We keep getting the same request from university robotics labs: a wheeled base with a robot arm that drives to an object, picks it up and takes it somewhere else. They want to program every axis down to the motor, which the sealed arms on the market don't allow, so the arm has to be ours too. Expect five robots a year. It's a premium product, but at that number nothing can carry expensive tooling. We're a small machine-building shop, and two fitters must be able to build and service it with ordinary hand tools.

It works indoors on level floors with door sills up to 15 mm, at about 0.5 m/s, and must turn on the spot. Leaving the arm aside, keep it within 700 mm wide, 850 mm long and 1300 mm high, and the whole robot under 65 kg so that two people can lift it. The arm carries 3 kg at its tool face, hand included, and reaches at least 650 mm from the shoulder. The hand should lift a 2 kg object, from the floor or from 100 mm inside the edge of a 750 mm bench, and put it down within a millimetre. It mustn't tip over doing so. Two hours on a charge, please. When someone hits the stop, everything halts, the arm stays up and the hand keeps its grip.

Labs swap hands, so the tool face is ISO 9409-1-50-4-M6. They also bolt on their own gear and move it around. We fit a scanning lidar (60 mm square, four M3 on a 40 mm square), a depth camera (99 x 20 x 23 mm, two M3 45 mm apart) and a 15.6 inch monitor with VESA 75 holes, readable by someone standing behind the robot.

**Design reasoning**

**Wheels that turn on the spot and cross a sill**

Two driven wheels with castors would turn most easily, but a 100 mm castor meeting a 15 mm sill pushes back with about its whole load. A 300 mm wheel needs less than half of that, and it can drive itself up. Mecanum wheels need four drives as well, and bring rollers that catch on sills. I take four fixed, driven 300 mm wheels, steered by skidding.

Skidding sets the torque. At 55 kg and a friction of 0.8, each wheel drags 108 N sideways. With axles 400 mm apart and tyre centres 536 mm apart, each wheel must push 108 x 200/268 = 81 N, or 12 N m. On the sill a front wheel carrying 200 N has its load 65 mm behind the edge: 13 N m. A flat 100 W motor of 0.26 N m through a 100:1 strain wave gear gives about 18 N m at 70 % efficiency. At 38 rpm the robot does 0.6 m/s.

The hub runs in one crossed roller bearing, 50 x 80 x 13, because the skid also tilts the wheel: a side force of 160 N at 150 mm radius is 24 N m. Each drive hangs under a folded 3 mm steel bracket that bolts to the chassis from below, so a fitter can take off one corner complete.

**A frame that labs can change**

A welded frame would fix every hole on the day it is painted. Slotted aluminium profile needs little more than a saw, and a lab can move things later. The chassis is 40 mm profile, the deck and mast 30 mm. The deck top lies at 299 mm, over the rear drives.

**Where the arm stands**

In the middle of the base the arm would be hardest to tip. But in front of a bench that is closed below, to grip 100 mm inside its edge with the tool pointing down, the wrist would have to be 384 mm out and 567 mm above the shoulder. That is 685 mm away, and the two links span 641 mm. So the arm stands over the front axle, 10 mm ahead of it, and the 9 kg battery lies at the rear as ballast.

Five axes are enough: base, shoulder, elbow, wrist and tool roll. The wheels supply the missing turn. From shoulder to elbow is 290 mm, elbow to wrist 351 mm, wrist to tool face 123 mm, which makes 764 mm in line.

**Joints**

Planetary gears are cheaper, but 10 arc minutes of play is 2.2 mm at 764 mm, and I am asked for a millimetre. Strain wave gears of 100:1 it is, in three sizes, with a hollow shaft for the wiring.

- Base and shoulder: size 20, 52 N m rated and 107 peak. I estimate 56 N m at the shoulder with the full 3 kg at full stretch. The motor gives 0.9 x 100 x 0.7 = 63 N m.
- Elbow: size 17, 31 N m rated. A 2.4 kg object held 150 mm beyond the tool face takes 15 N m, the hand about 3. I expect the forearm's own weight to use most of the rest.
- Wrist and roll: size 14, 10 N m rated. The same object and the hand ask about 7 N m at the wrist.

Each joint is a complete module: housing, output bearing, gear, motor, brake, encoders and driver board. It is built and tested on the bench. The first four slide board first into the foot or a link, and are held by nine long M3 screws from the front. The roll joint is screwed to a plate in the wrist. A spring-applied brake on the rotor closes when power goes. At the shoulder it holds 0.75 x 100 = 75 N m, above the load and below the gear's peak, so it slips before the gear suffers. Housings are turned from 6061. Output flanges and spline rings, which carry the gear's threads, are 7075.

**Links**

The links must jog sideways so the arm can fold past itself. Milling the upper arm from solid means a block of 219 x 379 x 147 mm, 33 kg of aluminium to be turned mostly into chips. Sand casting in A356 needs only patterns and cores, gives a hollow link with the wiring inside, and leaves just the mouths, floors and hatches to mill. Walls are 4 mm, and 4.5 mm in the upper arm, where the metal runs furthest. The forearm narrows to about 44 x 67 mm. Even a round 44 mm tube with a 4 mm wall sees only 15 MPa at the elbow's 70 N m peak.

The forearm is two castings bonded over a turned ring, which keeps each core simple. Upper arm and elbow have a hatch over their output screws, so a straight driver reaches them. Hatch covers and wrist covers are printed in PA12.

**The hand**

A parallel jaw needs a slide and holds round things on two lines. I prefer two jointed fingers that wrap around the object. One servo winds both ends of a cord on a 5 mm spool. At 1.5 N m and a 3 mm lever that is 500 N, 250 N for each finger. After friction and springs I expect about 48 N at each root pad, or 18 N at each tip pad when only the tips touch. Springs open the fingers. The links are printed PA12 on steel pins, between laser-cut aluminium plates.

**Supply, stop and leads**

A 24 V, 40 Ah battery holds 960 Wh. The arm takes about 190 W when moving, and computer and sensors about 65 W, so two hours leaves over 200 W for the wheels. The stop button stands on top of the driver rack at the rear. It opens the arm's safety relay, so the brakes close, and breaks a wire to the four wheel drivers, which then brake at 1 m/s². If it only dropped the wheels' contactor, they would run down against their gears. So a delayed contact of the safety relay drops the contactor a second later, when the 0.6 s that braking takes are over. The hand's supply branches off ahead of that relay and stays on.

Inside the arm, one power pair and one data pair run from board to board, with a plug in each link. The hand's own supply wire runs with them to a connector on the tool flange. The camera's lead stays outside, where a lab can change it, with loops for the turning joints.

**Building it**

Frame first, squared by its diagonals. Then deck and mast, the four drives from the bench, their wheels, rack and battery. The arm goes together from the foot upwards, joint by joint, and is lowered onto its plate complete. Hand, camera and lidar follow. Changing the base joint later is the awkward job: its output screws must be reached through the shoulder's mouth with an angled key.

**Check against the brief**

- Width: met, 578 mm over the wheel bolts, about 630 mm with the arc of the monitor's lead.
- Length without the arm: met, about 730 mm from lidar bracket to the monitor at its worst tilt.
- Height: met, 1157 mm at the worst tilt.
- Mass: met on estimate. I expect 50 kg, and the cast walls and steel brackets could bring it to 55. To be weighed.
- Speed: met, 0.6 m/s. Sill and turning on the spot: met on torque, to be tested on real floors.
- Reach: met, 764 mm. Floor and bench: met within the joint ranges. Over the bench the wrist is 174 mm out and 567 mm up, 593 mm from the shoulder; over the floor, 400 mm out and 183 mm down, it is 440 mm. The links span 641 mm.
- Payload of 3 kg: met by the shoulder at the 650 mm asked for, where it holds about 56 x 650/764 = 48 N m of the motor's 63. At full stretch its 56 N m exceeds the gear's rated 52, which shortens the gear's life, but not the 64 N m that this gear may bear on average. The motor's 63 N m still lifts it there, and long work at that reach needs a temperature test. Elbow and wrist aren't shown yet: the weights of forearm and roll joint must be worked out against their rated 31 and 10 N m before release.
- 2 kg in the hand: missed at the tips, to be tested for the full grip. Fingers wrapped around the object should hold it. Pinched at the tips, 2 x 18 N at a friction of 0.6 lifts 22 N against 20 N, which is too little margin. The hand needs a servo rated for 3 N m, which doubles that to 43 N; cord, pins and links must then be worked out for 1000 N, since the cord is knotted to the spool and a finger that is stopped first takes the whole pull.
- Placing within 1 mm: not shown. At 764 mm that is 4.5 arc minutes at the shoulder, so the encoders' errors and the give of gears, links and tyres have to be added up, then tested.
- Tipping: base and battery should right the robot with about 99 N m against some 56 N m at full stretch, to be tested. The shoulder's 107 N m peak could still tip it, so software must hold that joint to 75 N m ahead of the axle. On a stop the brake acts instead, and its 75 N m plus the gear's friction has to be worked out against the 99. The base may accelerate at 1 m/s² at most, and drive only with the hand within 450 mm of the arm's axis. Labs will write their own motor code, so these limits have to be locked in the joint boards, control box and wheel drivers, where that code can't lift them. Over CAN the wheel drivers hear only the computer, so the control box, which knows where the hand is, releases them by a wire of its own, the one that the stop button breaks.
- Stop: met for arm and grip. Grip when all power is lost: missed. The hand may then let go, so its servo also needs a spring-applied brake, with a manual release to free caught fingers. With a 2 kg object and 0.6 kg of hand and camera, 0.4 kg of the 3 is left for the stronger servo and the brake. The wheels are braked by their drivers: at 1 m/s², 0.6 m/s takes 0.18 m. They have no brakes of their own, and without power they run down against their gears, so both stopping distances are to be tested, and the robot belongs on level floors only.
- Two hours: met only if the wheels average under 960/2 - 190 - 65 = 225 W, to be tested.
- Tool face, lidar, camera and monitor: met, with their standard holes. The screen is about 1.07 m up and faces 15 to 65° upward, toward someone standing behind.
- Programming each axis down to the motor: not met yet. Every joint has a place for our own driver board, but the model has only its outline and holes. Its circuit is still to be designed and its software to be written, and the locked tipping limits must be in it before a robot goes out. The wheels' bought controllers must also take motor current commands over CAN, to be asked of their maker.
- Ordinary hand tools: missed on two points. Bearings, cams and pins are pressed in, so the bench needs a small press, and the leads on the joint boards are soldered. Can your fitters have both at hand?
- Cost: not costed. Nine strain wave gears will be a large share of it. Tooling is drilling jigs, patterns, core boxes and one plain tyre mould; whether five robots a year can carry it stays open until it is quoted.

The hatch in the upper arm opens the wall just where the link bends. That is the casting I would load-test first.

The model below doesn't yet have the hand's stronger servo, with the cord, pins and links to match, nor its brake, nor the circuit of the joint boards. I won't release it without them, nor before I have your answer on the press and soldering iron.

design.py (build123d, millimetres) builds the pieces and their assembly, and ends with product, the parts list, where each made piece names the folder of its shop programs. Its other words: bodies: what moves as one, the first standing still; joins: how the copies of a body hold; joints: a tree, each at 0 in the pose drawn; stops: copies that meet at the end of a range; couples: gears, screws, belts and cables; rolls: how it runs on the floor; springs: their two ends; cables: drawn only; order: each copy with the way it comes from, and how far; show: about six seconds of the product at work; along: threaded on before the wire is fixed; yearly: how many are made in a year; spec: the ratings, loads, sizes and flows of such a product; turn: leaves its place by turning; drives: what moves each axis; tools: tool points with their payload. Part 1 of 4:

FILE: design.py
"""Mobile manipulator: a skid-steered base with four wheel drives, a five-axis arm, a tendon gripper, lidar, camera and monitor."""

import math
from collections import defaultdict
from types import SimpleNamespace

from build123d import *


# ---- Fits and threads
SLIP = 0.04  # play of a spigot, taken off the shaft
TIGHT = 0.03  # interference of a press fit
SEAT = 0.01  # interference of a fixed bearing seat; play of a sliding one, and of the seats that centre a gear
PIN_GRIP = 0.05  # how far a pin beds into plastic
BOND = 0.05  # play of a bonded seat
NIP = 0.1  # gap behind a flange that clamps a bearing ring
MOUTH_PLAY = 0.1  # of a module's flanges in the milled mouth of a link
LEAD = 0.4  # lead-in chamfer
PITCH = {2.5: 0.45, 3: 0.5, 4: 0.7, 5: 0.8, 6: 1, 8: 1.25, 12: 1.5}
CLEAR = {2.5: 2.9, 3: 3.4, 4: 4.5, 5: 5.5, 6: 6.6}
HEAD = {2.5: 4.5, 3: 5.5, 4: 7, 5: 8.5, 6: 10}  # ISO 4762
SINK = {2.5: 5, 3: 6, 4: 7.5, 5: 9, 6: 11}
KEY = {2.5: 2, 3: 2.5, 4: 3, 5: 4, 6: 5}
BUTTON = {2.5: (4.7, 1.4, 1.5), 3: (5.7, 1.65, 2), 4: (7.6, 2.2, 2.5), 6: (10.5, 3.3, 4)}  # ISO 7380: head, height, key
DOWEL, DOWEL_L, WASHER_T = 3, 8, 1.6

# ---- Chassis
BEAM, BEAM_Z, BEAM_L = 40, 180, 405
FRAME_TOP, FRAME_BOTTOM = BEAM_Z + BEAM / 2, BEAM_Z - BEAM / 2
WHEELBASE, OVERHANG, SPINE_X = 400, 71, 80
SPINE_L = WHEELBASE + 2 * OVERHANG - BEAM
RAIL, RAIL_Z, DECK_W = 30, 284, 470
DECK_TOP, DECK_FRONT, DECK_REAR = RAIL_Z + RAIL / 2, 158, 410
DECK_RAILS = (-220, -20, 50, 220)  # the two inner rails
POST_L = RAIL_Z - RAIL / 2 - FRAME_TOP
SLOT = 8  # slot 8 profiles, for M6 hammer nuts
GROOVE = {BEAM: (4.5, 20, 12.2, 6.8, 3), RAIL: (2.1, 16.5, 9, 5, 2)}  # lip, width, depth, core hole, corner radius
HAMMER = {BEAM: (19, 5, 2.5, 2.2), RAIL: (16, 4.2, 1.8, 1.6)}  # hammer nut: length, thickness, bevel, neck
ANGLE, ANGLE_W, ANGLE_T, ANGLE_HOLE = 28, 20, 4, 16  # corner bracket
TIE_Y, TIE_W, TIE_T = 204, 50, 4
DUCT_X, DUCT_W, DUCT_H, DUCT_T, DUCT_L, DUCT_END = -22, 30, 20, 2, 110, 9
MAST_Y, MAST_TOP, TOP_BAR_L = DECK_REAR + RAIL, 973, 183
DECK_L = DECK_REAR - DECK_FRONT - RAIL

# ---- Wheels and their drives
WHEEL_D, TYRE_W, TYRE_BORE = 300, 25, 250
SLEEVE_D, SLEEVE_BORE, SLEEVE_L = 10, 6, 24  # the rim bolts tighten on sleeves and squeeze the tyre to their length
HUB_X, DISC_D, DISC_T, RING_T, RING_BORE = 251, 290, 5, 4, 254
RIM_PCD, RIM_BOLTS, WINDOW_D, WINDOW_PCD, WHEEL_TURN = 272, 8, 94, 160, 23
HAT_T, HAT_R, HAT_W, HAT_LIP = 3, 4, 100, 91
HAT_X, HAT_TAB = (101, 243), 62  # the tabs reach under the spine
HAT_HOLES, TAB_HOLES = (130, 185, 228), (64.5, 83.5)  # those in the tabs
TOP_T, LID_T, LID_W, LID_GAP = 6, 4, 124, 10
LID_PILLARS = ((108, -54), (236, -54), (108, 54), (236, 54), (127, -10), (225, -10))
GLAND_AT, GLAND_H, GROMMET_D = (172, -34), 45, 12
CASE_W, CASE_H, CASE_L = 93, 47, 40  # gear housing
CASE_SCREWS = [(x, y) for x in (218, 235) for y in (-36, 36)]
TOP_SCREWS = [(118, y) for y in (-28, 28)]
FLAT_D, FLAT_L, FLAT_SHAFT, FLAT_PILOT, FLAT_PCD = 60, 38, 8, 25, 43  # flat 100 W motor
CAM_BORE, ADAPTER_D, ADAPTER_L, SET_SCREW_Z = 20, 20.04, 13, -6.6  # the key reaches the set screw between cam and motor plate

# ---- Arm
ARM_Y, PLATE_T, PLATE_W, PLATE_Y = -10, 8, 190, (-72, 65)
PLATE_FRONT, PLATE_REAR, PLATE_SLOT = (63, -OVERHANG - ARM_Y), (SPINE_X, 54), 34
PLATE_SLOTS = [(*PLATE_FRONT, 0), (SPINE_X, -32, 90), (SPINE_X, 27, 90), (54, 56, 0)]  # x, y and turn
FOOT_D, FOOT_T, FOOT_PCD = 126, 12, 110
SOCKET_Z, SOCKET_FACE = 30, 47  # arm socket at the back of the foot
SHOULDER_H = 267
ELBOW_AT = (0, -53.5, 284.5)
FOREARM_Y, FOREARM_L = 77.5, 342.5
WRIST_OFFSET, FLANGE_L = 76, 97
POSE = {"base": 0, "shoulder": -67, "elbow": -73, "wrist": 140, "turn": 0}
LIMITS = {"base": (-360, 360), "shoulder": (-118, 120), "elbow": (-225, 11), "wrist": (-97, 180), "turn": (-360, 360)}
OUT_1, OUT_2, OUT_3, OUT_4, OUT_5 = 155, 72, 45, 18, -70  # where each output face lies on its axis

# ---- Joint modules: z = 0 on the output face, the motor behind it
PROUD, LIP, WEB = 2, 4, 6.5
RING_FLANGE, CASE_FLANGE, HEAD_SUNK, CASE_DOWEL_L = 5, 6, 3.2, 16
PILOT_D, PILOT_H = 16, 2
TUBE_D, TUBE_BORE = 10, 8
SHAFT_D, SHAFT_BORE = 14, 11
BALL_BORE, BALL_D, BALL_W, BALL_SHOULDER, BALL_LIP = 15, 24, 5, 17.5, 20  # bearing 6802
WAVE_H, WAVE_T = 1, 0.25  # wave washer on the front one, which slides in its seat; the rear one is held both ways and takes the gear's thrust
CAP_SPIGOT, CAP_FLANGE, CAP_BOSS, CAP_PILOT = 2, 3, 1.5, 50
BRAKE_D, BRAKE_L, BRAKE_PCD = 48, 10, 41
PILLAR_L, BOARD_D, BOARD_T, BOARD_HOLE = 5, 62, 1.6, 15  # the board lifts off over the magnet
MAGNET_D, MAGNET_T = 14, 4  # absolute encoder of the output
CODE_D, CODE_TRACK, CODE_HUB, READER_LPI = 25, 22, 3, 212  # incremental encoder of the rotor, read by an AEDR-8300-1W2
CODE_LINES = round(math.pi * CODE_TRACK * READER_LPI / 25.4)
CLAMP_T, CORD, END_TURNS = 2, 1.5, 4.5
JOINT_SCREWS = 6
GEAR_RATIO, JOINT_SPEED, WHEEL_SPEED = 100, 180, 228
MOTOR_PADS, MOTOR_PITCH, BRAKE_PADS = (0, -BRAKE_PCD / 2), 4.8, (0, BRAKE_PCD / 2)
MOTOR_WIRE, LEAD_SLOT = 2.3, 4.5  # the three motor leads lie side by side in a slot, straight under their pads
PADS_IN, PADS_OUT, SUPPLY_X, SUPPLY_PITCH = (21.5, -7.5), (21.5, 7.5), 24.5, 6  # where the board's two pigtails start
HARNESS_WIRE, LOOP_H, HARNESS_PLUG, CLIP_PIN = 2.1, 8.5, (16, 6, 24), 3  # 1.5 mm2 under PTFE
CLIP_AT = (PADS_OUT[0] / 2, PADS_OUT[1] / 2)


def joint_sizes(**given):
    """A joint's catalogue sizes, and the levels of its stack that follow from them."""
    j = SimpleNamespace(**given)
    j.race = (j.bore + j.outer) / 2 - 1
    j.hub = j.race + 7
    j.bearing_z = -PROUD - LIP - j.wide
    j.cup_z = j.bearing_z - 2
    j.spline_z = j.cup_z - j.cup - j.spline_w
    j.web_z = j.spline_z - WEB
    j.band_z = -PROUD - j.length
    j.ring_z = j.band_z - RING_FLANGE
    j.seat_z = j.ring_z - CASE_FLANGE
    j.flange = j.case_pcd + 6
    j.stack_z = j.web_z - 0.7 - END_TURNS - j.stack
    j.end_z = j.stack_z - END_TURNS - 0.7 - CAP_SPIGOT
    j.mount_z = j.end_z - CAP_FLANGE
    j.brake_z = j.mount_z - CAP_BOSS - BRAKE_L
    j.board_z = j.brake_z - PILLAR_L
    j.front_z = j.web_z - WAVE_H
    j.rear_z = j.mount_z - CAP_BOSS
    j.magnet_z = j.board_z - BOARD_T - MAGNET_T / 2 - 0.5
    return j


LARGE = joint_sizes(name="Large", band=97, length=38, bore=50, outer=80, wide=13, spline=70, spline_w=7.5, spline_pcd=62, cup=21.3, teeth=50.8, boss=32, boss_t=4.3, boss_bore=16, boss_pcd=24,
                    cam_bore=SHAFT_D, stator=60, stack=18, air=43, rotor=33, barrel=77, mount_pcd=68.5, case_pcd=87, long_screw=55, out_pcd=56, out_screws=8, out_turn=180, screw=4,
                    cup_screw=(5, 18), cup_screws=8, spline_screws=12, gear=20, torque=(52, 107), motor=0.9, brake=0.75, grams=(130, 56, 84, 222, 83, 170, 120))
MEDIUM = joint_sizes(name="Medium", band=86, length=35, bore=40, outer=65, wide=10, spline=60, spline_w=6.5, spline_pcd=54, cup=21.4, teeth=43.2, boss=27, boss_t=3.6, boss_bore=12, boss_pcd=19,
                     cam_bore=SHAFT_D, stator=50, stack=16, air=35, rotor=26, barrel=66, mount_pcd=56, case_pcd=75, long_screw=50, out_pcd=45, out_screws=6, out_turn=180, screw=3,
                     cup_screw=(5, 18), cup_screws=6, spline_screws=12, gear=17, torque=(31, 70), motor=0.48, brake=0.45, grams=(75, 30, 45, 124, 54, 93, 67))
SMALL = joint_sizes(name="Small", band=80, length=33, bore=30, outer=55, wide=10, spline=50, spline_w=6, spline_pcd=44, cup=18.5, teeth=35.6, boss=23, boss_t=3, boss_bore=12, boss_pcd=17,
                    cam_bore=SHAFT_D, stator=50, stack=8, air=35, rotor=26, barrel=62, mount_pcd=56, case_pcd=69, long_screw=50, out_pcd=35, out_screws=6, out_turn=180, screw=3,
                    cup_screw=(3, 16), cup_screws=6, spline_screws=6, gear=14, torque=(10, 28), motor=0.25, brake=0.18, grams=(45, 19, 26, 72, 32, 70, 50))
WHEEL = joint_sizes(**{**vars(LARGE), "name": "Wheel", "length": CASE_L, "cup": 11, "spline_w": 5, "boss_t": 3, "cam_bore": CAM_BORE, "torque": (18, 36),  # short cup, size 20
                       "case_pcd": 86, "out_turn": 67.5})  # a pair of screws at the root of each spoke
BAND_SCREW = {"Large": (195, -17), "Small": (105, -28)}  # turn and level of the black screw that closes a blind thread in the band
WHEEL_FLANGE = 3
WHEEL_PLATE_Z, WHEEL_MOTOR_Z = WHEEL.spline_z - 3.5, WHEEL.band_z - 2 * WHEEL_FLANGE

# ---- How the links meet the joints
LINK_WALL, LONG_WALL, LINK_GAP, RIM_L, RIM_THREAD = 4, 4.5, 0.5, 10, 10  # the melt runs furthest in the upper arm, which has the thicker wall
SHOULDER_DISC, DISC_BORE, DISC_GRIP, DISC_SCREW_R = (88, 12), 80, 7, 46.5
FLOOR_T, FLOOR_GRIP, HATCH_Z, POST_Z, POST_D = 7, 5, 20, 5.5, 9
CORE_D, CORE_BAND, CORE_FIT, CORE_BORE, CORE_SPIGOT = 84, (118, 140), 74, 66, 16
KEYWAY = 2
WRIST_DISC, WRIST_PLATE_T, WRIST_SCREWS = (50, 12), 8, (-11, 11)
WRIST_PLATE_Z = OUT_5 - SMALL.mount_z
TOOL_D, TOOL_BOSS, TOOL_PCD, TOOL_PILOT, TOOL_SOCKET = 80, 63, 50, 31.5, 13  # ISO 9409-1-50-4-M6

# ---- The white links. A row is a section: its ends (xa, za) and (xb, zb), its depth y0 to y1, its fullness, and its turn about x.
SHOULDER_SKIN = [(-48.5, -113, 48.5, -113, -48.5, 48.5, 2, 0), (-49, -98, 49, -98, -49, 49, 2, 0), (-49, -80, 46, -80, -49, 49, 2, 0), (-49, -58, 34, -67, -48, 48, 2.1, 0),
                 (-51, -28, 23, -59, -48, 48, 2.2, 0), (-55, 8, 20, -55, -49, 49, 2.4, 0), (-44, 40, 21, -53, -50, 50, 2.4, 0), (-16, 50, 23, -51, -50, 50, 2.2, 0),
                 (8, 51, 25, -51, -51, 51, 2, 0), (22, 51, 28, -50, -51, 51, 2, 0), (31.5, 49, 31.5, -49, -49, 49, 2, 0)]
UPPER_SKIN = [(71, -48.5, 71, 48.5, -48.5, 48.5, 2, 0), (90, -50, 74, 50, -50, 50, 2, 0), (112, -46, 76, 52, -49, 49, 2.2, 0), (128, -25, 77, 55, -46, 46, 2.6, 0),
              (133, 15, 77, 59, -43, 43, 3, 0), (132, 58, 75, 66, -40, 40, 3, 0), (126, 104, 68, 74, -39, 39, 2.9, 0), (104, 142, 48, 78, -40, 40, 2.6, 0),
              (66, 147, 6, 78, -41, 43, 2.4, 0), (49, 153, -34, 90, -45, 47, 2.3, 0), (44, 172, -48, 128, -47, 47, 2.1, 0), (29, 188, -55, 172, -49, 45, 2.2, 0),
              (-2, 201, -65, 208, -58, 30, 2.5, 0), (-20, 219, -78, 248, -76, 6, 2.7, 0), (-21, 234, -86, 286, -88, -5, 2.6, 0), (-17, 239, -70, 318, -93, -7, 2.3, 0),
              (-11, 240, -38, 329, -96, -8, 2.1, 0), (-2, 240, -10, 329, -97, -9, 2, 0), (7.5, 241, 7.5, 328, -97, -10, 2, 0)]
ELBOW_SKIN = [(44, -43, 44, 43, -43, 43, 2, -39), (62, -44, 48, 44, -43, 44, 2, -39), (84, -38, 53, 46, -42, 44, 2.2, -39), (97, -15, 57, 49, -40, 41, 2.6, -39),
              (100, 22, 59, 53, -37, 37, 3, -39), (99, 62, 58, 60, -35, 36, 3, -39), (94, 104, 50, 66, -33, 39, 2.8, -38), (78, 132, 24, 64, -22, 55, 2.5, -31),
              (56, 128, -10, 55, 3, 86, 2.3, -17), (47, 118, -39, 59, 25, 111, 2.2, -5), (44, 114, -47, 89, 34, 120, 2.1, 0), (42, CORE_BAND[0], -42, CORE_BAND[0], 35.5, 119.5, 2, 0)]
FOREARM_SKIN = [(xa, za, xb, zb, FOREARM_Y - half, FOREARM_Y + half, n, 0) for xa, za, xb, zb, half, n in (
    (-42, CORE_BAND[1], 42, CORE_BAND[1], 42, 2), (-43, 158, 43, 158, 43, 2), (-47, 184, 42, 186, 42.5, 2.1), (-60, 210, 29, 208, 39.5, 2.2), (-76, 238, -10, 218, 36.5, 2.4), (-86, 266, -44, 240, 33.5, 2.7),
    (-90, 300, -55, 274, 33.5, 2.8), (-90, 332, -55, 294, 38, 2.7), (-87, 362, -51, 301, 41.5, 2.5), (-73, 383, -44, 301, 43, 2.2), (-50, 387, -36, 301, 43, 2), (-31, 385, -28, 301, 42, 2),
    (-17.5, 383, -17.5, 302, 40.5, 2))]
WALL = 2  # of the printed covers
DOME_D, DOME_TOP, DOME_R, DOME_RELIEF, DOME_CROWN = 82, 43, 15, 43, (30, 3)
CAP_SKIN = [(OUT_4 - 1, 43, 30, 52), (28, 45, 31, 52), (38, 45, 29, 49), (47, 43, 24, 40), (55, 38, 18, 28), (60, 30, 13, 19), (62, 20, 8, 14)]  # x, radius, the nose's radius and place
COVER_SCREWS, DOME_SCREW_Y, DOME_PAD = (-21.5, 21.5), -6, 36

# ---- Gripper and camera: z = 0 on the tool flange
CAMERA_PLATE_T, CAMERA_Y, CAMERA, CAMERA_HOLES, CAMERA_PORT = 3, -70, (99, 20, 23), (-22.5, 22.5), 36
GRIP_W, GRIP_D, GRIP_T, GRIP_MOUNT, GRIP_TOP, GRIP_BOTTOM = 78, 32, 3, 8, -11, -86
LUG_X, LUG_Z, LUG_W = 28, -17, 8
PIVOT_X, IDLER_X, PIVOT_Z, PIVOT_D = 30, 10, -78, 5
SPOOL_AT, SPOOL_D, HORN_PCD, HORN_T, CORD_Y = (-17, -47), 5, 16, 3.5, -7
SPOOL_FLANGE, DRUM_Z, ROLLER_D, ROLLER_W = 2, (3.6, 7.4), 8, 4
SERVO, SERVO_Y, SERVO_END = (61, 41, 40), -1, 13
SERVO_HOLES = [(SPOOL_AT[0] + x, SPOOL_AT[1] + z) for x in (16, 40) for z in (-17, 17)]
FRAME_SCREWS = [(s * 35, -25) for s in (-1, 1)]
FINGER_W, FINGER_DROOP, KNUCKLE, GUIDE_PIN, TIP_L, TONGUE_W = 30, 8, 68, 50, 49, 18
DRUM_R, KNUCKLE_STOP, PAD_T, PAD_W, PAD_L, FINGER_SWING, TIP_SWING = 9, 8, 1.5, 26, 42, 95, 80
CORD_D, ROOT_DRUM, KNUCKLE_DRUM, KEEPER_AT, KNOT_AT = 1, 7.8, 3.5, (9.8, -6), (16.5, -3)  # the cords, and what they run on
ROOT_TONGUE, ROOT_ARM = GRIP_D - 2 * GRIP_T - 0.6, 9  # the cord's lever at the root varies from 8.2 to 10; this is its mean
WIRE, COILS, COIL_R, COIL_W, LEG, SPRING_SLOT, BUSH_D, BUSH_L = 1.1, 7, 5.25, 9.1, 13, 9.6, 8, 9  # torsion springs on their bushes
SPRING_SEAT = COIL_R + WIRE / 2 - 0.2

# ---- Things on the deck and the mast
BATTERY_X, BATTERY_Y, BATTERY_H, BATTERY_LID = (-250, 8), (186, 386), 168, 12
TERMINALS, TERMINAL_Z = (-196, -44), 130
STRAP_W, STRAP_T, STRAP_X, STRAP_EDGE, STRAP_ENDS, STRAP_Y = 22, 1.5, -118, (-178, -84), (-224, -54), 275
INVERTER_AT, INVERTER = (-137, 335), (124, 76, 50)
TRAY_X, TRAY_Y, TRAY_T = (35, 235), (176, 392), 2
TRAY_SCREWS = [(x, y) for x in DECK_RAILS[2:] for y in (200, 370)]
CONTROL_AT, CONTROL = (135, 228), (154, 100, 68)
COMPUTER_AT, COMPUTER = (135, 338), (105, 105, 65)
# Each socket takes a plug of its own kind: its turn and place on the box, and the plug
CONTROL_SOCKETS = {"arm": (0, -30, "Arm lead plug"), "supply": (270, -25, "Supply plug"), "stop": (270, 0, "Stop plug"), "network": (270, 25, "Network plug")}
COMPUTER_SOCKETS = {"supply": (180, 25, "DC plug"), "drives": (180, 0, "CAN plug"), "monitor": (180, -25, "Video plug"),
                    "network": (270, 25, "Network plug"), "lidar": (270, 0, "Lidar plug"), "camera": (270, -25, "Camera plug")}
PLUGS = {"Arm lead plug": ("M12 L, 5 poles, 16 A", (12,), (17,)), "Supply plug": ("XT60, 30 A", (15.6, 8.2), (19, 12)), "Stop plug": ("M8 A, 4 poles", (8,), (11,)),
         "Network plug": ("RJ45", (11.7, 8), (15, 12)), "DC plug": ("DC 5.5 x 2.5, 8 A", (5.5,), (10,)), "CAN plug": ("D-sub, 9 poles", (17, 8.4), (31, 15)),
         "Video plug": ("USB C", (8.3, 2.5), (12, 7)), "Lidar plug": ("M12 A, 8 poles", (12,), (15,)), "Camera plug": ("USB 3 A", (12, 4.5), (16, 8))}  # its standard, its nose and its body
BOX_PLUG, PLUG_NOSE, ANTENNA_AT = 12, 6, (30, 36)
BOX_FEET = [(x, y) for x in (-40, 40) for y in (-36, 36)]
RACK_X, RACK_Z, RACK_D, RACK_T, RACK_SCREWS = (-152, 48), (266, 495), 78, 3, (-130, 30)
DRIVER, DRIVERS_X, DRIVER_Z = (24, 83, 105), (-136, -106, -76, -46), 362
FUSES, FUSES_AT = (84, 34, 40), (-95, 460)
CONTACTOR, CONTACTOR_AT = (44, 48, 44), (12, 412)
CONVERTER, CONVERTER_AT = (52, 30, 66), (12, 338)
STOP_AT, STOP_D = (-14, 466), 16
UNIT_INSET, STRIP_INSET, STRIP_H = 10, 7, 8
LIDAR_Y, LIDAR_Z, LIDAR_W, LIDAR_HOLES = -128, 266, 60, 40
BRACKET_W, BRACKET_T, BRACKET_Z, BRACKET_D, BRACKET_SCREWS = 72, 6, 160, 69, (-26, 26)
HINGE_X, HINGE_H, FIN, FIN_PLAY, KNUCKLE_R, HINGE_SCREWS, HINGE_FOOT = -33, 33, 4.4, 0.3, 14, (-30, 30), 6
MONITOR_PLUG = -92
MONITOR, MONITOR_BACK, MONITOR_DROP, MONITOR_TILT, TILT_RANGE, VESA, STOP_PIN_R = (358, 10, 218), 50, 4, 40, 25, 75, 8.5

UP, DOWN = (Align.CENTER, Align.CENTER, Align.MIN), (Align.CENTER, Align.CENTER, Align.MAX)
FLIP, TO_X, TO_MINUS_X, TO_Y, TO_MINUS_Y = Rot(180, 0, 0), Rot(0, 90, 0), Rot(0, -90, 0), Rot(-90, 0, 0), Rot(90, 0, 0)  # where each turns +z


# ---- Features that many pieces share

def half_section(*corners):
    """A turned piece's half section through (diameter, z); a third number chamfers that corner."""
    spots, points = [Vector(c[0] / 2, c[1]) for c in corners], []
    for k, (corner, spot) in enumerate(zip(corners, spots)):
        sides = (spots[k - 1], spots[(k + 1) % len(spots)])
        points += [spot + (side - spot).normalized() * corner[2] for side in sides] if len(corner) > 2 else [spot]
    return Plane.XZ * Face(Wire.make_polygon(points))


def ring_section(bore, outside, z0, z1, edge=0.3):
    return half_section((bore, z0, edge), (outside, z0, edge), (outside, z1, edge), (bore, z1, edge))


def circle_of(pcd, count, z=0, start=0):
    return [Rot(0, 0, start + 360 * k / count) * Pos(pcd / 2, 0, z) for k in range(count)]


def flipped(places):
    return [place * FLIP for place in places]


def drill(places, d, depth):
    with Locations(*places):
        Cylinder(d / 2, depth, align=DOWN, mode=Mode.SUBTRACT)


def tap(places, d, depth):
    """Blind threads, with the core hole two pitches deeper."""
    drill(places, d, depth)
    drill(places, d - PITCH[d], depth + 2 * PITCH[d])


def counterbore(places, d, depth, sunk):
    drill(places, CLEAR[d], depth)
    drill(places, SINK[d], sunk)


def pilot(place, d, depth):
    """A bore for a spigot, with its lead-in."""
    drill([place], d, depth)
    with Locations(place):
        Cone(d / 2, d / 2 + LEAD, LEAD, align=DOWN, mode=Mode.SUBTRACT)


def block(x, y, z, mode=Mode.ADD):
    """A box between the limits x, y and z."""
    with Locations((sum(x) / 2, sum(y) / 2, sum(z) / 2)):
        Box(abs(x[1] - x[0]), abs(y[1] - y[0]), abs(z[1] - z[0]), mode=mode)


def both(size):
    return -size / 2, size / 2


def foot_holes(z):
    """Five of six places; the socket takes the sixth."""
    return circle_of(FOOT_PCD, 6, z, 150)[:5]


def output_holes(j, z=0):
    return circle_of(j.out_pcd, j.out_screws, z, j.out_turn)


def dowel_hole(j, z=0):
    return [Rot(0, 0, j.out_turn + 540 / j.out_screws) * Pos(j.out_pcd / 2, 0, z)]


def case_holes(j, z=0):
    """The screws that close a module, from behind."""
    return circle_of(j.case_pcd, JOINT_SCREWS if j is WHEEL else 3, z)


def link_holes(j, z=0):
    """The long screws that pass through a module from the front, into its link."""
    return [at for k, at in enumerate(circle_of(j.case_pcd, 12, z)) if k % 4]


def case_dowel(j, z=0):
    return circle_of(j.case_pcd, 1, z, 45)


def band_screw(j):
    return [Rot(0, 0, turn) * Pos(j.band / 2, 0, z) * TO_X for name, (turn, z) in BAND_SCREW.items() if name == j.name]


def mount_holes(j, z=0):
    return circle_of(j.mount_pcd, JOINT_SCREWS, z, 30)


def cup_holes(j, z=0):
    return circle_of(j.boss_pcd, j.cup_screws, z, 30)


def spline_holes(j, z=0):
    return circle_of(j.spline_pcd, j.spline_screws, z)


def seat_on_output(j, top, grip, deep):
    """Pilot bore, dowel hole and screw holes of a piece whose face z = 0 lies on a joint's output."""
    pilot(FLIP, PILOT_D, deep)
    drill(flipped(dowel_hole(j)), DOWEL + 0.02, DOWEL_L / 2 + 1)
    counterbore(output_holes(j, top), j.screw, top, top - grip)


def seat_for_module(j, at):
    """The mouth of a link: it centres the module's flanges, and has the threads of the long screws."""
    pilot(at * Pos(0, 0, j.band_z - LINK_GAP), j.flange, j.band_z - LINK_GAP - j.seat_z)
    tap([at * place for place in link_holes(j, j.seat_z)], 3, RIM_THREAD)
    drill([at * place for place in case_dowel(j, j.seat_z)], DOWEL + 0.02, 6)


# ---- Joint modules

def joint_housing(j):
    """The silver band: its lip holds the output bearing, and the seal bears on it."""
    with BuildPart() as housing:
        revolve(half_section((j.hub + 0.5, -PROUD, 0.8), (j.band, -PROUD, LEAD), (j.band, j.band_z, LEAD), (j.outer, j.band_z, LEAD), (j.outer, -PROUD - LIP), (j.hub + 0.5, -PROUD - LIP)), Axis.Z)
        tap(flipped(case_holes(j, j.band_z)), 3, 9)
        counterbore(link_holes(j, -PROUD), 3, j.length, HEAD_SUNK)
        if band_screw(j):
            tap(band_screw(j), 4, 5.4)
    return housing.part


def output_flange(j, bore):
    front, back, groove = -PROUD - LIP, j.bearing_z + 3, j.hub - 2
    with BuildPart() as flange:
        revolve(half_section(*([(bore, PILOT_H, 0.3)] if bore else [(0, PILOT_H)]), (PILOT_D - SLIP, PILOT_H, LEAD), (PILOT_D - SLIP, 0), (j.hub, 0, LEAD), (j.hub, -2.9), (groove, -2.9), (groove, -4.9),
                             (j.hub, -4.9), (j.hub, front + 0.3), (j.race - 1, front + 0.3), (j.race - 1, front), (j.bore + SEAT, front), (j.bore + SEAT, back, LEAD), (bore, back)), Axis.Z)
        drill(output_holes(j), j.screw, PROUD + LIP)
        tap(flipped(cup_holes(j, back)), j.cup_screw[0], j.cup_screw[1] - 8.5)
        drill(dowel_hole(j), DOWEL - 0.02, DOWEL_L / 2)
    return flange.part


def cup_hub(j):
    """Clamps the bearing's inner ring, and centres the flexspline."""
    top = j.bearing_z + 3 - NIP
    with BuildPart() as hub:
        revolve(half_section((TUBE_D + 0.2, top), (j.bore - SEAT, top, LEAD), (j.bore - SEAT, j.bearing_z), (j.race - 1, j.bearing_z), (j.race - 1, j.cup_z + 0.5), (j.boss, j.cup_z + 0.5), (j.boss, j.cup_z),
                             (j.boss_bore - SEAT, j.cup_z), (j.boss_bore - SEAT, j.cup_z - 2, 0.3), (TUBE_D + 0.2, j.cup_z - 2)), Axis.Z)
        drill(cup_holes(j, top), CLEAR[j.cup_screw[0]], top - j.cup_z)
    return hub.part


def clamp_ring(j):
    with BuildPart() as ring:
        with BuildSketch():
            Circle(j.boss / 2 + 0.5)
            Circle(TUBE_D / 2 + 0.3, mode=Mode.SUBTRACT)
        extrude(amount=CLAMP_T)
        drill(cup_holes(j, CLAMP_T), j.cup_screw[0] + 0.3, CLAMP_T)
    return ring.part


def spline_ring(j):
    """Its rim presses the output bearing home. It holds the circular spline, which so meshes with the cup before the cam goes in."""
    rim, face, back = j.outer - SEAT, j.spline_z + j.spline_w, j.band_z - (WHEEL_FLANGE if j is WHEEL else RING_FLANGE)
    inside, seat, flange = round(j.teeth + 2.6), j.spline + SEAT, j.flange - MOUTH_PLAY
    with BuildPart() as ring:
        revolve(half_section((j.spline, j.bearing_z, LEAD), (rim, j.bearing_z, LEAD), (rim, j.band_z - NIP), (flange, j.band_z - NIP, 0.3), (flange, back, 0.3), (seat, back, 0.3), (seat, face), (inside, face),
                             (inside, face + 8.5), (j.spline, face + 8.5)), Axis.Z)
        drill(flipped(spline_holes(j, face)), 3, 8.5)
        drill(case_holes(j, j.band_z), CLEAR[3], j.band_z - back)
        if j is not WHEEL:
            drill(link_holes(j, j.band_z), CLEAR[3], RING_FLANGE)
            drill(case_dowel(j, j.band_z), DOWEL - 0.02, RING_FLANGE)
    return ring.part


def motor_carrier(j):
    """Centred on the circular spline, it holds a rotor bearing and the stator."""
    flange, seat, windings, stator, ball = j.flange - MOUTH_PLAY, j.spline + SEAT, j.stator - 2.6, j.stator + BOND, BALL_D + SEAT
    with BuildPart() as carrier:
        revolve(half_section((seat, j.ring_z, LEAD), (flange, j.ring_z, 0.3), (flange, j.seat_z, LEAD), (j.barrel, j.seat_z), (j.barrel, j.end_z, LEAD), (stator, j.end_z, LEAD), (stator, j.stack_z + j.stack),
                             (windings, j.stack_z + j.stack), (windings, j.web_z), (ball, j.web_z, 0.3), (ball, j.web_z + BALL_W), (BALL_LIP, j.web_z + BALL_W), (BALL_LIP, j.spline_z), (seat, j.spline_z)), Axis.Z)
        drill(case_holes(j, j.ring_z) + link_holes(j, j.ring_z), CLEAR[3], CASE_FLANGE)
        drill(flipped(case_holes(j, j.seat_z)), SINK[3] + 0.5, HEAD_SUNK)  # open to the rim
        drill(case_dowel(j, j.ring_z), DOWEL + 0.02, CASE_FLANGE)
        drill(spline_holes(j, j.spline_z), 5.9, HEAD_SUNK)
        tap(flipped(mount_holes(j, j.end_z)), 3, 8.2)
    return carrier.part


def lead_slot(z0, z1, open_to=0):
    """The way of the motor's leads, at +y."""
    with BuildSketch(Plane.XY.offset(z0)) as slot:
        with Locations((0, -MOTOR_PADS[1] + open_to / 2)):
            RectangleRounded(2 * MOTOR_PITCH + LEAD_SLOT, LEAD_SLOT + open_to, 2.1)
    return extrude(slot.sketch, amount=z1 - z0, mode=Mode.PRIVATE)


def end_cap(j):
    """The rear bearing lies between its lip and the brake."""
    front, back, ball, spigot = CAP_SPIGOT + CAP_FLANGE, -CAP_BOSS, BALL_D - SEAT, j.stator + BOND - SLIP
    slot = lead_slot(back, front)
    with BuildPart() as cap:
        revolve(half_section((BALL_LIP, front, 0.3), (spigot, front, LEAD), (spigot, CAP_FLANGE), (j.barrel, CAP_FLANGE, 0.3), (j.barrel, 0, 0.3), (CAP_PILOT - SLIP, 0), (CAP_PILOT - SLIP, back, LEAD),
                             (ball, back, 0.3), (ball, back + BALL_W), (BALL_LIP, back + BALL_W)), Axis.Z)
        drill(mount_holes(j, CAP_FLANGE), CLEAR[3], CAP_FLANGE)
        drill(circle_of(BRAKE_PCD, 3, front), 3, front - back)
        add(slot, mode=Mode.SUBTRACT)
    return cap.part


def rotor_shaft(j):
    """Cam and bearings are pressed on; magnets, brake hub and code disc are bonded."""
    front, back, fit, journal, bonded = j.spline_z + j.spline_w, j.board_z + 1, SHAFT_D + TIGHT, BALL_BORE + SEAT, SHAFT_D - BOND
    collar, tail, rear = j.stack_z + j.stack + 2, j.stack_z - 2.5, j.rear_z + BALL_W
    with BuildPart() as shaft:
        revolve(half_section((SHAFT_BORE, front, 0.3), (fit, front, LEAD), (fit, j.spline_z + 0.5), (journal, j.spline_z), (journal, j.front_z), (BALL_SHOULDER, j.front_z), (BALL_SHOULDER, j.front_z - 0.7),
                             (j.rotor + 2, j.front_z - 0.7), (j.rotor + 2, collar), (j.rotor - BOND, collar), (j.rotor - BOND, tail, LEAD), (BALL_SHOULDER, tail), (BALL_SHOULDER, rear), (journal, rear),
                             (journal, j.rear_z + 0.6), (bonded, j.rear_z + 0.1), (bonded, back, LEAD), (SHAFT_BORE, back, 0.3)), Axis.Z)
    return shaft.part


def cable_tube(j):
    """Turns with the output, keeps the cables off the rotor shaft, and carries the output encoder's magnet."""
    seat, back = j.bearing_z + 3, j.magnet_z
    with BuildPart() as tube:
        revolve(half_section((TUBE_BORE, PILOT_H, 0.3), (TUBE_D + TIGHT, PILOT_H, 0.3), (TUBE_D + TIGHT, seat), (TUBE_D - BOND, seat - 0.5), (TUBE_D - BOND, back, 0.3), (TUBE_BORE, back, 0.3)), Axis.Z)
    return tube.part


def make_large_housing():
    return joint_housing(LARGE)


def make_large_output_flange():
    return output_flange(LARGE, TUBE_D)


def make_large_cup_hub():
    return cup_hub(LARGE)


def make_large_clamp_ring():
    return clamp_ring(LARGE)


def make_large_spline_ring():
    return spline_ring(LARGE)


def make_large_motor_carrier():
    return motor_carrier(LARGE)


def make_large_end_cap():
    return end_cap(LARGE)


def make_large_rotor_shaft():
    return rotor_shaft(LARGE)


def make_large_cable_tube():
    return cable_tube(LARGE)


def make_medium_housing():
    return joint_housing(MEDIUM)


def make_medium_output_flange():
    return output_flange(MEDIUM, TUBE_D)


def make_medium_cup_hub():
    return cup_hub(MEDIUM)


def make_medium_clamp_ring():
    return clamp_ring(MEDIUM)


def make_medium_spline_ring():
    return spline_ring(MEDIUM)


def make_medium_motor_carrier():
    return motor_carrier(MEDIUM)


def make_medium_end_cap():
    return end_cap(MEDIUM)


def make_medium_rotor_shaft():
    return rotor_shaft(MEDIUM)


def make_medium_cable_tube():
    return cable_tube(MEDIUM)


def make_small_housing():
    return joint_housing(SMALL)


def make_small_output_flange():
    return output_flange(SMALL, TUBE_D)


def make_small_cup_hub():
    return cup_hub(SMALL)


def make_small_clamp_ring():
    return clamp_ring(SMALL)


def make_small_spline_ring():
    return spline_ring(SMALL)


def make_small_motor_carrier():
    return motor_carrier(SMALL)


def make_small_end_cap():
    return end_cap(SMALL)


def make_small_rotor_shaft():
    return rotor_shaft(SMALL)


def make_small_cable_tube():
    return cable_tube(SMALL)


def board_holes(z=0):
    return circle_of(BRAKE_PCD, 3, z, 180)


def make_joint_board():
    with BuildPart() as board:
        with BuildSketch():
            Circle(BOARD_D / 2)
            Circle(BOARD_HOLE / 2, mode=Mode.SUBTRACT)
        extrude(amount=BOARD_T)
        drill(board_holes(BOARD_T), 3.2, BOARD_T)
        drill([Pos(*MOTOR_PADS) * Pos(k * MOTOR_PITCH, 0, BOARD_T) for k in (-1, 0, 1)], 1.6, BOARD_T)
        drill([Pos(SUPPLY_X, y + s * SUPPLY_PITCH / 2, BOARD_T) for _, y in (PADS_IN, PADS_OUT) for s in (-1, 1)], 2.15, BOARD_T)
        drill([Pos(*CLIP_AT, BOARD_T)], CLIP_PIN + 0.2, BOARD_T)
    return board.part


def make_lead_clip():
    """Snaps into the board, z = 0, and grips the onward pigtail, which runs along x; the joint's twist so spares the solder."""
    with BuildPart() as clip:
        revolve(half_section((0, -BOARD_T - 1.5), (CLIP_PIN - 1, -BOARD_T - 1.5), (CLIP_PIN + 1, -BOARD_T), (CLIP_PIN, -BOARD_T), (CLIP_PIN, 0), (5, 0), (5, 1), (CLIP_PIN - 0.4, 1), (CLIP_PIN - 0.4, LOOP_H - 3), (0, LOOP_H - 3)), Axis.Z)
        with BuildSketch(Plane.YZ):
            with Locations((0, LOOP_H)):
                Circle(3.6)
                Circle(2.4, mode=Mode.SUBTRACT)
        extrude(amount=1.5, both=True)
    return clip.part


def make_harness_plug():
    """Both halves, mated; the leads leave along z."""
    with BuildPart() as plug:
        Box(*HARNESS_PLUG)
        fillet(plug.edges().filter_by(Axis.Z), 1.5)
    return plug.part


def roller_ring(j, outer):
    """One ring of a crossed roller bearing; the rollers are drawn as a ridge on the inner ring"""
    mid, ridge = j.wide / 2, 0.27 * j.wide
    with BuildPart() as ring:
        if outer:
            d = j.race + 0.5
            revolve(half_section((d, 0), (j.outer, 0, 0.5), (j.outer, j.wide, 0.5), (d, j.wide), (d, mid + ridge), (d + 2 * ridge, mid), (d, mid - ridge)), Axis.Z)
        else:
            d = j.race - 0.5
            revolve(half_section((j.bore, 0, 0.5), (d, 0), (d, mid - ridge), (j.race, mid - ridge), (j.race + 2 * ridge, mid), (j.race, mid + ridge), (d, mid + ridge), (d, j.wide), (j.bore, j.wide, 0.5)), Axis.Z)
    return ring.part


def ball_ring(outer):
    """One ring of a rotor bearing; the balls are drawn as a ridge on the inner ring"""
    mid, d = BALL_W / 2, BALL_SHOULDER + (0.8 if outer else 0.4)
    race = [(d, BALL_W), (d, mid + 1.5), (d + 3, mid), (d, mid - 1.5), (d, 0)]
    with BuildPart() as ring:
        revolve(half_section(*[(BALL_D, z, 0.3) if outer else (BALL_BORE, z, 0.2) for z in (0, BALL_W)], *race), Axis.Z)
    return ring.part


def output_seal(j):
    with BuildPart() as seal:
        Torus((j.hub - 2 + CORD) / 2, CORD / 2)
    return seal.part


def circular_spline(j):
    with BuildPart() as ring:
        revolve(ring_section(j.teeth + 0.1, j.spline, 0, j.spline_w, 0.5), Axis.Z)
        drill(spline_holes(j, j.spline_w), 3.5, j.spline_w)
    return ring.part


def flexspline(j):
    d, mouth = j.teeth - 0.4, -j.cup - j.spline_w + 0.4
    with BuildPart() as cup:
        revolve(half_section((j.boss_bore, 0, 0.3), (j.boss, 0), (j.boss, -0.3), (d - 0.6, -0.3, 1.5), (d - 0.6, -j.cup + 0.6), (d, -j.cup), (d, mouth), (d - 1.8, mouth), (d - 1.8, -0.9, 1.2),
                             (j.boss, -0.9), (j.boss, -j.boss_t), (j.boss_bore, -j.boss_t)), Axis.Z)
        drill(cup_holes(j), j.cup_screw[0] + 0.5, j.boss_t)
    return cup.part


def wave_generator(j):
    d, race = j.teeth - 2.6, 0.82 * j.teeth
    with BuildPart() as cam:
        revolve(half_section((j.cam_bore, 0.5, 0.3), (race - 3, 0.5), (race - 3, 1.5), (race + 3, 1.5), (race + 3, 0.5), (d, 0.5), (d, j.spline_w, 0.3), (race + 3, j.spline_w), (race + 3, j.spline_w - 1),
                             (race - 3, j.spline_w - 1), (race - 3, j.spline_w), (j.cam_bore, j.spline_w, 0.3)), Axis.Z)
    return cam.part


def motor_stator(j):
    inner, outer = j.air + 2.6, j.stator - 3.6
    with BuildPart() as stator:
        revolve(half_section((j.air, 0), (inner, 0), (inner, -END_TURNS, 1), (outer, -END_TURNS, 1), (outer, 0), (j.stator, 0, 0.3), (j.stator, j.stack, 0.3), (outer, j.stack), (outer, j.stack + END_TURNS, 1),
                             (inner, j.stack + END_TURNS, 1), (inner, j.stack), (j.air, j.stack)), Axis.Z)
    return stator.part


def motor_rotor(j):
    with BuildPart() as rotor:
        revolve(ring_section(j.rotor, j.air - 1.2, -2, j.stack + 2), Axis.Z)
    return rotor.part


def plain_ring(bore, outside, width, edge=0.3):
    with BuildPart() as ring:
        revolve(ring_section(bore, outside, 0, width, edge), Axis.Z)
    return ring.part


def make_wave_washer():
    """Three waves, at its working height."""
    wave = (WAVE_H - WAVE_T) / 2
    rims = [Edge.make_spline([Vector(d / 2, 0, wave + wave * math.cos(k * math.pi / 6)).rotate(Axis.Z, 10 * k) for k in range(36)], periodic=True) for d in (BALL_LIP, BALL_D - 0.4)]
    with BuildPart() as washer:
        extrude(Face.make_surface_from_curves(*rims), amount=WAVE_T, dir=(0, 0, 1))
    return washer.part


def make_tube_seal():
    """A V-ring on the cable tube: its lip runs on the wave generator, z = 0, and keeps the grease out of the hollow shaft."""
    with BuildPart() as seal:
        revolve(half_section((TUBE_D - 0.5, 1.6), (TUBE_D - 0.5, 4.5), (14, 4.5), (16, 2.3), (11.6, 2.3), (16.4, 0.2), (16.4, -0.5), (15, -0.5)), Axis.Z)
    return seal.part


def make_code_disc():
    with BuildPart() as disc:
        revolve(half_section((SHAFT_D, 0), (SHAFT_D + 2, 0), (SHAFT_D + 2, CODE_HUB - 0.6), (CODE_D, CODE_HUB - 0.6), (CODE_D, CODE_HUB), (SHAFT_D, CODE_HUB)), Axis.Z)
    return disc.part


def make_brake_body():
    notch = lead_slot(0, BRAKE_L, 6)
    with BuildPart() as body:
        revolve(half_section((21, 0), (BRAKE_D, 0, 0.3), (BRAKE_D, BRAKE_L, 0.3), (21, BRAKE_L), (21, 8.6), (34, 8.6), (34, 6.2), (21, 6.2)), Axis.Z)
        counterbore(flipped(circle_of(BRAKE_PCD, 3)), 3, BRAKE_L, 3)
        drill(flipped(circle_of(BRAKE_PCD, 3, 0, 60)), 3, 7)
        add(notch, mode=Mode.SUBTRACT)
    return body.part


def make_brake_disc():
    """The lining floats on the hub's splines; the hub's nose holds the rear bearing on the shaft. Drawn as one"""
    with BuildPart() as disc:
        revolve(half_section((SHAFT_D, 1, 0.3), (20, 1), (20, 6.4), (33, 6.4), (33, 8.4), (BALL_SHOULDER, 8.4), (BALL_SHOULDER, BRAKE_L), (SHAFT_D, BRAKE_L, 0.3)), Axis.Z)
    return disc.part


# ---- The arm's turned and milled pieces

SEAT_1 = Pos(0, 0, OUT_1) * Rot(0, 0, -90)


def make_arm_foot():
    top, bore = OUT_1 + LARGE.band_z - LINK_GAP, LARGE.barrel + 3
    with BuildPart() as foot:
        revolve(half_section((bore, 0, LEAD), (FOOT_D, 0, LEAD), (FOOT_D, FOOT_T - 4, 1), (FOOT_D - 6, FOOT_T - 4), (FOOT_D - 6, FOOT_T, 1), (LARGE.band + 4, FOOT_T), (LARGE.band, FOOT_T + 3), (LARGE.band, top, LEAD),
                             (bore, top)), Axis.Z)
        seat_for_module(LARGE, SEAT_1)
        drill(foot_holes(FOOT_T + 3), SINK[5], 9)
        drill(foot_holes(FOOT_T), CLEAR[5], FOOT_T)
        drill([Pos(0, LARGE.band / 2, SOCKET_Z) * TO_Y], 20, LARGE.band / 2 - SOCKET_FACE)
        drill([Pos(0, SOCKET_FACE, SOCKET_Z) * TO_Y], 12, 12)
    return foot.part


def disc_screws():
    """Two, a quarter turn apart; each place lies under the head."""
    return [Rot(0, 0, turn) * Pos(DISC_SCREW_R, 0, SHOULDER_DISC[1] / 2) * TO_X for turn in (0, 90)]


def make_shoulder_disc():
    """The floor of the shoulder link. It is screwed to J1's output first; the link is bonded over it, and two screws line it up. At J1's and J2's peak torque the bond bears about 2 MPa."""
    d, t = SHOULDER_DISC
    with BuildPart() as disc:
        revolve(ring_section(PILOT_D, d - 2 * BOND, 0, t, LEAD), Axis.Z)
        seat_on_output(LARGE, t, DISC_GRIP, t)
        tap(disc_screws(), 4, 9.5)
    return disc.part


def core_screws():
    """One in each spigot, from behind; each place lies under the head."""
    return [Pos(0, CORE_D / 2 - 2, z) * TO_Y for z in (CORE_BAND[0] - CORE_SPIGOT / 2, CORE_BAND[1] + CORE_SPIGOT / 2)]


def make_forearm_core():
    """The silver ring on the forearm. Its spigots are bonded into the two links, and screws line these up."""
    (low, high), fit = CORE_BAND, CORE_FIT - 2 * BOND
    with BuildPart() as core:
        revolve(half_section((CORE_BORE, low - CORE_SPIGOT, LEAD), (fit, low - CORE_SPIGOT, LEAD), (fit, low), (CORE_D, low, LEAD), (CORE_D, high, LEAD), (fit, high), (fit, high + CORE_SPIGOT, LEAD),
                             (CORE_BORE, high + CORE_SPIGOT, LEAD)), Axis.Z)
        drill(core_screws(), 3, 8)
    return core.part


def make_wrist_disc():
    """Sits on J4's output; its keyway, at +y, takes the wrist plate."""
    d, t = WRIST_DISC
    y = WRIST_PLATE_Z + WRIST_PLATE_T / 2
    with BuildPart() as disc:
        revolve(ring_section(PILOT_D, d, 0, t, LEAD), Axis.Z)
        block(both(d), (WRIST_PLATE_Z - 0.03, WRIST_PLATE_Z + WRIST_PLATE_T + 0.03), (t - KEYWAY, t), Mode.SUBTRACT)
        seat_on_output(SMALL, t, 5, t)
        counterbore([Pos(x, y) * FLIP for x in WRIST_SCREWS], 3, t, 4)
        drill([Pos(0, y, t) for y in COVER_SCREWS], 3, t)
    return disc.part


def make_wrist_plate():
    """Carries J5, at the origin; its arm reaches back to the wrist disc."""
    inner = OUT_4 + WRIST_DISC[1] - KEYWAY
    with BuildPart() as plate:
        with BuildSketch() as outline:
            Circle(SMALL.barrel / 2)
            Polygon((10, -14), (DOME_PAD - 3, -14), (DOME_PAD, -11), (DOME_PAD, 14), (inner + 15, 48), (inner + 15, WRIST_OFFSET + 16), (inner, WRIST_OFFSET + 16), (inner, 46), (20, 36), (20, 10), align=None)
            fillet([v for v in outline.vertices() if abs(math.hypot(v.X, v.Y) - SMALL.barrel / 2) < 1e-6 and v.X > 0 and abs(v.Y) > 1 or v.Y in (14, 46, 48)], 4.5)
            with Locations((inner, WRIST_OFFSET)):
                Circle(6, mode=Mode.SUBTRACT)
        extrude(amount=WRIST_PLATE_T)
        pilot(FLIP, CAP_PILOT, WRIST_PLATE_T)
        block((inner, inner + 15), (WRIST_OFFSET - SMALL.out_pcd / 2 - 4, WRIST_OFFSET - SMALL.out_pcd / 2 + 3), (0, 1), Mode.SUBTRACT)
        drill([Rot(0, 0, 90) * at for at in mount_holes(SMALL, WRIST_PLATE_T)], CLEAR[3], WRIST_PLATE_T)
        tap([Pos(inner, WRIST_OFFSET + y, WRIST_PLATE_T / 2) * TO_MINUS_X for y in WRIST_SCREWS], 3, 7)
        tap([Pos(DOME_PAD, DOME_SCREW_Y, WRIST_PLATE_T / 2) * TO_X], 3, 6.5)
    return plate.part


def make_tool_flange():
    """z runs from J5's output to the tool face; the socket lies at +y."""
    top = FLANGE_L + OUT_5
    with BuildPart() as flange:
        revolve(half_section((TUBE_D + 2, 0), (SMALL.hub + 3, 0), (SMALL.hub + 3, -1.5), (TOOL_D, -1.5, LEAD), (TOOL_D, top - 3.5, 1), (TOOL_BOSS, top - 3.5), (TOOL_BOSS, top, LEAD), (TOOL_PILOT, top, LEAD),
                             (TOOL_PILOT, top - 6), (25, top - 6), (25, 6), (TUBE_D + 2, 6)), Axis.Z)
        seat_on_output(SMALL, top, 15, PILOT_H + 0.5)
        tap(circle_of(TOOL_PCD, 4, top, 45), 6, 11)
        drill(circle_of(TOOL_PCD, 1, top), 6.02, 7)
        drill([Pos(0, TOOL_D / 2, TOOL_SOCKET) * TO_Y], 14, 1)
        drill([Pos(0, TOOL_D / 2, TOOL_SOCKET) * TO_Y], 8, 9)
        drill([Pos(0, TOOL_D / 2, TOOL_SOCKET) * TO_Y], 6.75, 29)
    return flange.part

# ---- The white links: hollow castings, which carry the load from joint to joint

def eased(rows):
    """Rows at even steps, on curves that pass through the given ones without overshooting."""
    steps = [(math.dist(a[:2], b[:2]) + math.dist(a[2:4], b[2:4])) / 2 for a, b in zip(rows, rows[1:])]
    rates = [[(v - u) / h for u, v in zip(a, b)] for a, b, h in zip(rows, rows[1:], steps)]
    slopes = [rates[0], *([2 * p * q / (p + q) if p * q > 0 else 0 for p, q in zip(a, b)] for a, b in zip(rates, rates[1:])), rates[-1]]
    out, count = [], max(round(sum(steps) / 12), 34)
    for i in range(count + 1):
        s, k = i * sum(steps) / count, 0
        while k < len(steps) - 1 and s > steps[k]:
            s, k = s - steps[k], k + 1
        t, h = s / steps[k], steps[k]
        out.append([(1 + 2 * t) * (1 - t) ** 2 * a + t * (1 - t) ** 2 * h * p + t * t * (3 - 2 * t) * b + t * t * (t - 1) * h * q for a, b, p, q in zip(rows[k], rows[k + 1], slopes[k], slopes[k + 1])])
    return out


def on_section(row, turn):
    xa, za, xb, zb, y0, y1, n, lean = row
    c, s = math.cos(turn), math.sin(turn)
    reach = (abs(c) ** n + abs(s) ** n) ** (-1 / n)
    x, y, z = (xa + xb + (xb - xa) * c * reach) / 2, (y0 + y1 + (y1 - y0) * s * reach) / 2, (za + zb + (zb - za) * c * reach) / 2
    cos, sin = math.cos(math.radians(lean)), math.sin(math.radians(lean))
    return Vector(x, y * cos - z * sin, y * sin + z * cos)


def skin_curve(rows, k, depth):
    """Section k, at a depth under the outer surface."""
    row, points = rows[k], []
    normal = (on_section(row, 0) - on_section(row, math.pi)).cross(on_section(row, math.pi / 2) - on_section(row, -math.pi / 2))
    way = math.copysign(1, normal.dot(on_section(rows[min(k + 1, len(rows) - 1)], math.pi) - on_section(rows[max(k - 1, 0)], math.pi)))
    for turn in (math.pi * i / 12 for i in range(24)):
        run = (on_section(rows[k + 1], turn) - on_section(rows[k - 1], turn)) * way if 0 < k < len(rows) - 1 else normal
        inward = run.cross(on_section(row, turn + 0.01) - on_section(row, turn - 0.01)).normalized()
        points.append(on_section(row, turn) + inward * depth)
    points *= 2
    return Wire([Edge.make_spline(points[a:a + 7], [(points[i + 1] - points[i - 1]) / 2 for i in (a, a + 6)], parameters=list(range(7)), scale=False) for a in (0, 6, 12, 18)])


def link_body(rows, depth=0):
    rows = eased(rows)
    return Solid.make_loft([skin_curve(rows, k, depth) for k in range(len(rows))])


def rim(at, bore, outside, length):
    """The thick end of a link: it runs inward from the place, and tapers into the wall at 45 degrees. Without a bore it is a floor."""
    knee = bore or outside - 22
    back = -length - (outside - 8 - knee) / 2
    with BuildPart() as ring:
        revolve(half_section((bore, 5), (outside, 5), (outside, back), (outside - 8, back), (knee, -length), *([] if bore else [(0, -length)])), Axis.Z)
    return at * ring.part


def module_rim(j, at):
    return at * Pos(0, 0, j.band_z - LINK_GAP), j.barrel + 2, j.band + 14, j.band_z - LINK_GAP - j.seat_z + RIM_L


def floor_rim(j, at):
    return at * Pos(0, 0, -1) * FLIP, 0, j.band + 6, FLOOR_T + 1


def link_hollow(rows, rims, stock=0):
    """The inside of a link; `stock` narrows the bores of its rims."""
    with BuildPart() as hollow:
        add(link_body(rows, LONG_WALL if rows is UPPER_SKIN else LINK_WALL))
        add([rim(at, bore and bore - 2 * stock, outside, length - stock * bool(bore)) for at, bore, outside, length in rims], mode=Mode.SUBTRACT)
    return hollow.part


def hatch_d(j):
    return j.out_pcd + 12


def hatch_screws(j, z):
    return circle_of(j.out_pcd / 2 + 6, 2, z, 90)


def floor_on_output(j, at):
    """The floor that is screwed to a joint's output, and the hatch over it for the screws and the plug"""
    drill([at * Pos(0, 0, -1) * FLIP], j.hub + 2, 1)
    with Locations(at):
        seat_on_output(j, FLOOR_T, FLOOR_GRIP, FLOOR_T)
    drill([at * Pos(0, 0, HATCH_Z) * FLIP], hatch_d(j), 60)
    drill([at * place for place in hatch_screws(j, FLOOR_T)], 3, FLOOR_T)
    drill([at * place for place in hatch_screws(j, FLOOR_T)], POST_D + 1, FLOOR_T - POST_Z)


SEAT_2, SEAT_3, SEAT_4 = Pos(OUT_2, 0, 0) * TO_X, Pos(*ELBOW_AT) * Pos(OUT_3, 0, 0) * TO_X, Pos(OUT_4, FOREARM_Y, FOREARM_L) * TO_X
FLOOR_1, FLOOR_2, FLOOR_3 = Pos(0, 0, OUT_1 - SHOULDER_H), Pos(OUT_2, 0, 0) * TO_X, Pos(OUT_3, 0, 0) * Rot(ELBOW_SKIN[0][7], 0, 0) * TO_X
CORE_ENDS = Pos(0, FOREARM_Y, CORE_BAND[0]), Pos(0, FOREARM_Y, CORE_BAND[1]) * FLIP
SHOULDER_RIMS = [(FLOOR_1 * Pos(0, 0, -1) * FLIP, DISC_BORE, LARGE.band + 10, SHOULDER_DISC[1] + 4), module_rim(LARGE, SEAT_2)]
UPPER_RIMS = [floor_rim(LARGE, FLOOR_2), module_rim(MEDIUM, SEAT_3)]
ELBOW_RIMS = [floor_rim(MEDIUM, FLOOR_3), (CORE_ENDS[0], CORE_FIT, CORE_D + 12, CORE_SPIGOT + 1)]
FOREARM_RIMS = [(CORE_ENDS[1], CORE_FIT, CORE_D + 12, CORE_SPIGOT + 1), module_rim(SMALL, SEAT_4)]


def seat_for_core(at, screw):
    pilot(at, CORE_FIT, CORE_SPIGOT)
    counterbore([Pos(0, FOREARM_Y) * screw * Pos(0, 0, 6)], 3, 10, 6)


def make_shoulder_link():
    hollow = link_hollow(SHOULDER_SKIN, SHOULDER_RIMS)
    with BuildPart() as link:
        add(link_body(SHOULDER_SKIN))
        add(hollow, mode=Mode.SUBTRACT)
        seat_for_module(LARGE, SEAT_2)
        pilot(SHOULDER_RIMS[0][0], SHOULDER_DISC[0], SHOULDER_DISC[1] + 1)
        drill([FLOOR_1 * place for place in disc_screws()], CLEAR[4], 4)
        drill([FLOOR_1 * place * FLIP for place in disc_screws()], BUTTON[4][0] + 0.4, 4)
    return link.part


def make_upper_arm_link():
    hollow = link_hollow(UPPER_SKIN, UPPER_RIMS)
    with BuildPart() as link:
        add(link_body(UPPER_SKIN))
        add(hollow, mode=Mode.SUBTRACT)
        seat_for_module(MEDIUM, SEAT_3)
        floor_on_output(LARGE, FLOOR_2)
    return link.part


def make_elbow_link():
    hollow = link_hollow(ELBOW_SKIN, ELBOW_RIMS)
    with BuildPart() as link:
        add(link_body(ELBOW_SKIN))
        add(hollow, mode=Mode.SUBTRACT)
        seat_for_core(CORE_ENDS[0], core_screws()[0])
        floor_on_output(MEDIUM, FLOOR_3)
    return link.part


def make_forearm_link():
    hollow = link_hollow(FOREARM_SKIN, FOREARM_RIMS)
    with BuildPart() as link:
        add(link_body(FOREARM_SKIN))
        add(hollow, mode=Mode.SUBTRACT)
        seat_for_module(SMALL, SEAT_4)
        seat_for_core(CORE_ENDS[1], core_screws()[1])
    return link.part


def hatch_cover(rows, j, at):
    """Follows the link's skin, and stands on two posts"""
    body, inside, posts = link_body(rows), link_body(rows, WALL), [at * place for place in hatch_screws(j, POST_Z)]
    with BuildPart() as cover:
        with Locations(at * Pos(0, 0, HATCH_Z)):
            Cylinder(hatch_d(j) / 2 - 0.3, 60, align=UP)
        add(inside, mode=Mode.SUBTRACT)
        with Locations(*posts):
            Cylinder(POST_D / 2, 70, align=UP)
        add(body, mode=Mode.INTERSECT)
        drill(flipped(posts), CLEAR[3], 3)
        drill([post * Pos(0, 0, 3) * FLIP for post in posts], 6.2, 70)
    return cover.part


def make_upper_arm_cover():
    return hatch_cover(UPPER_SKIN, LARGE, FLOOR_2)


def make_elbow_cover():
    return hatch_cover(ELBOW_SKIN, MEDIUM, FLOOR_3)


def dome_section(wall):
    foot, r = OUT_5 - SMALL.band_z + 0.3, DOME_D / 2 - wall
    with BuildSketch(Plane.XZ) as section:
        with BuildLine():
            Polyline((0, DOME_TOP - wall), (0, foot), (r - 1, foot), (r, foot + 22), (r, DOME_TOP - DOME_R - 2))
            TangentArc((r, DOME_TOP - DOME_R - 2), (DOME_D / 2 - DOME_R + 2, DOME_TOP - 2.2 - wall), tangent=(0, 1))
            TangentArc((0, DOME_TOP - wall), (DOME_D / 2 - DOME_R + 2, DOME_TOP - 2.2 - wall), tangent=(1, 0))
        make_face()
    return section.sketch
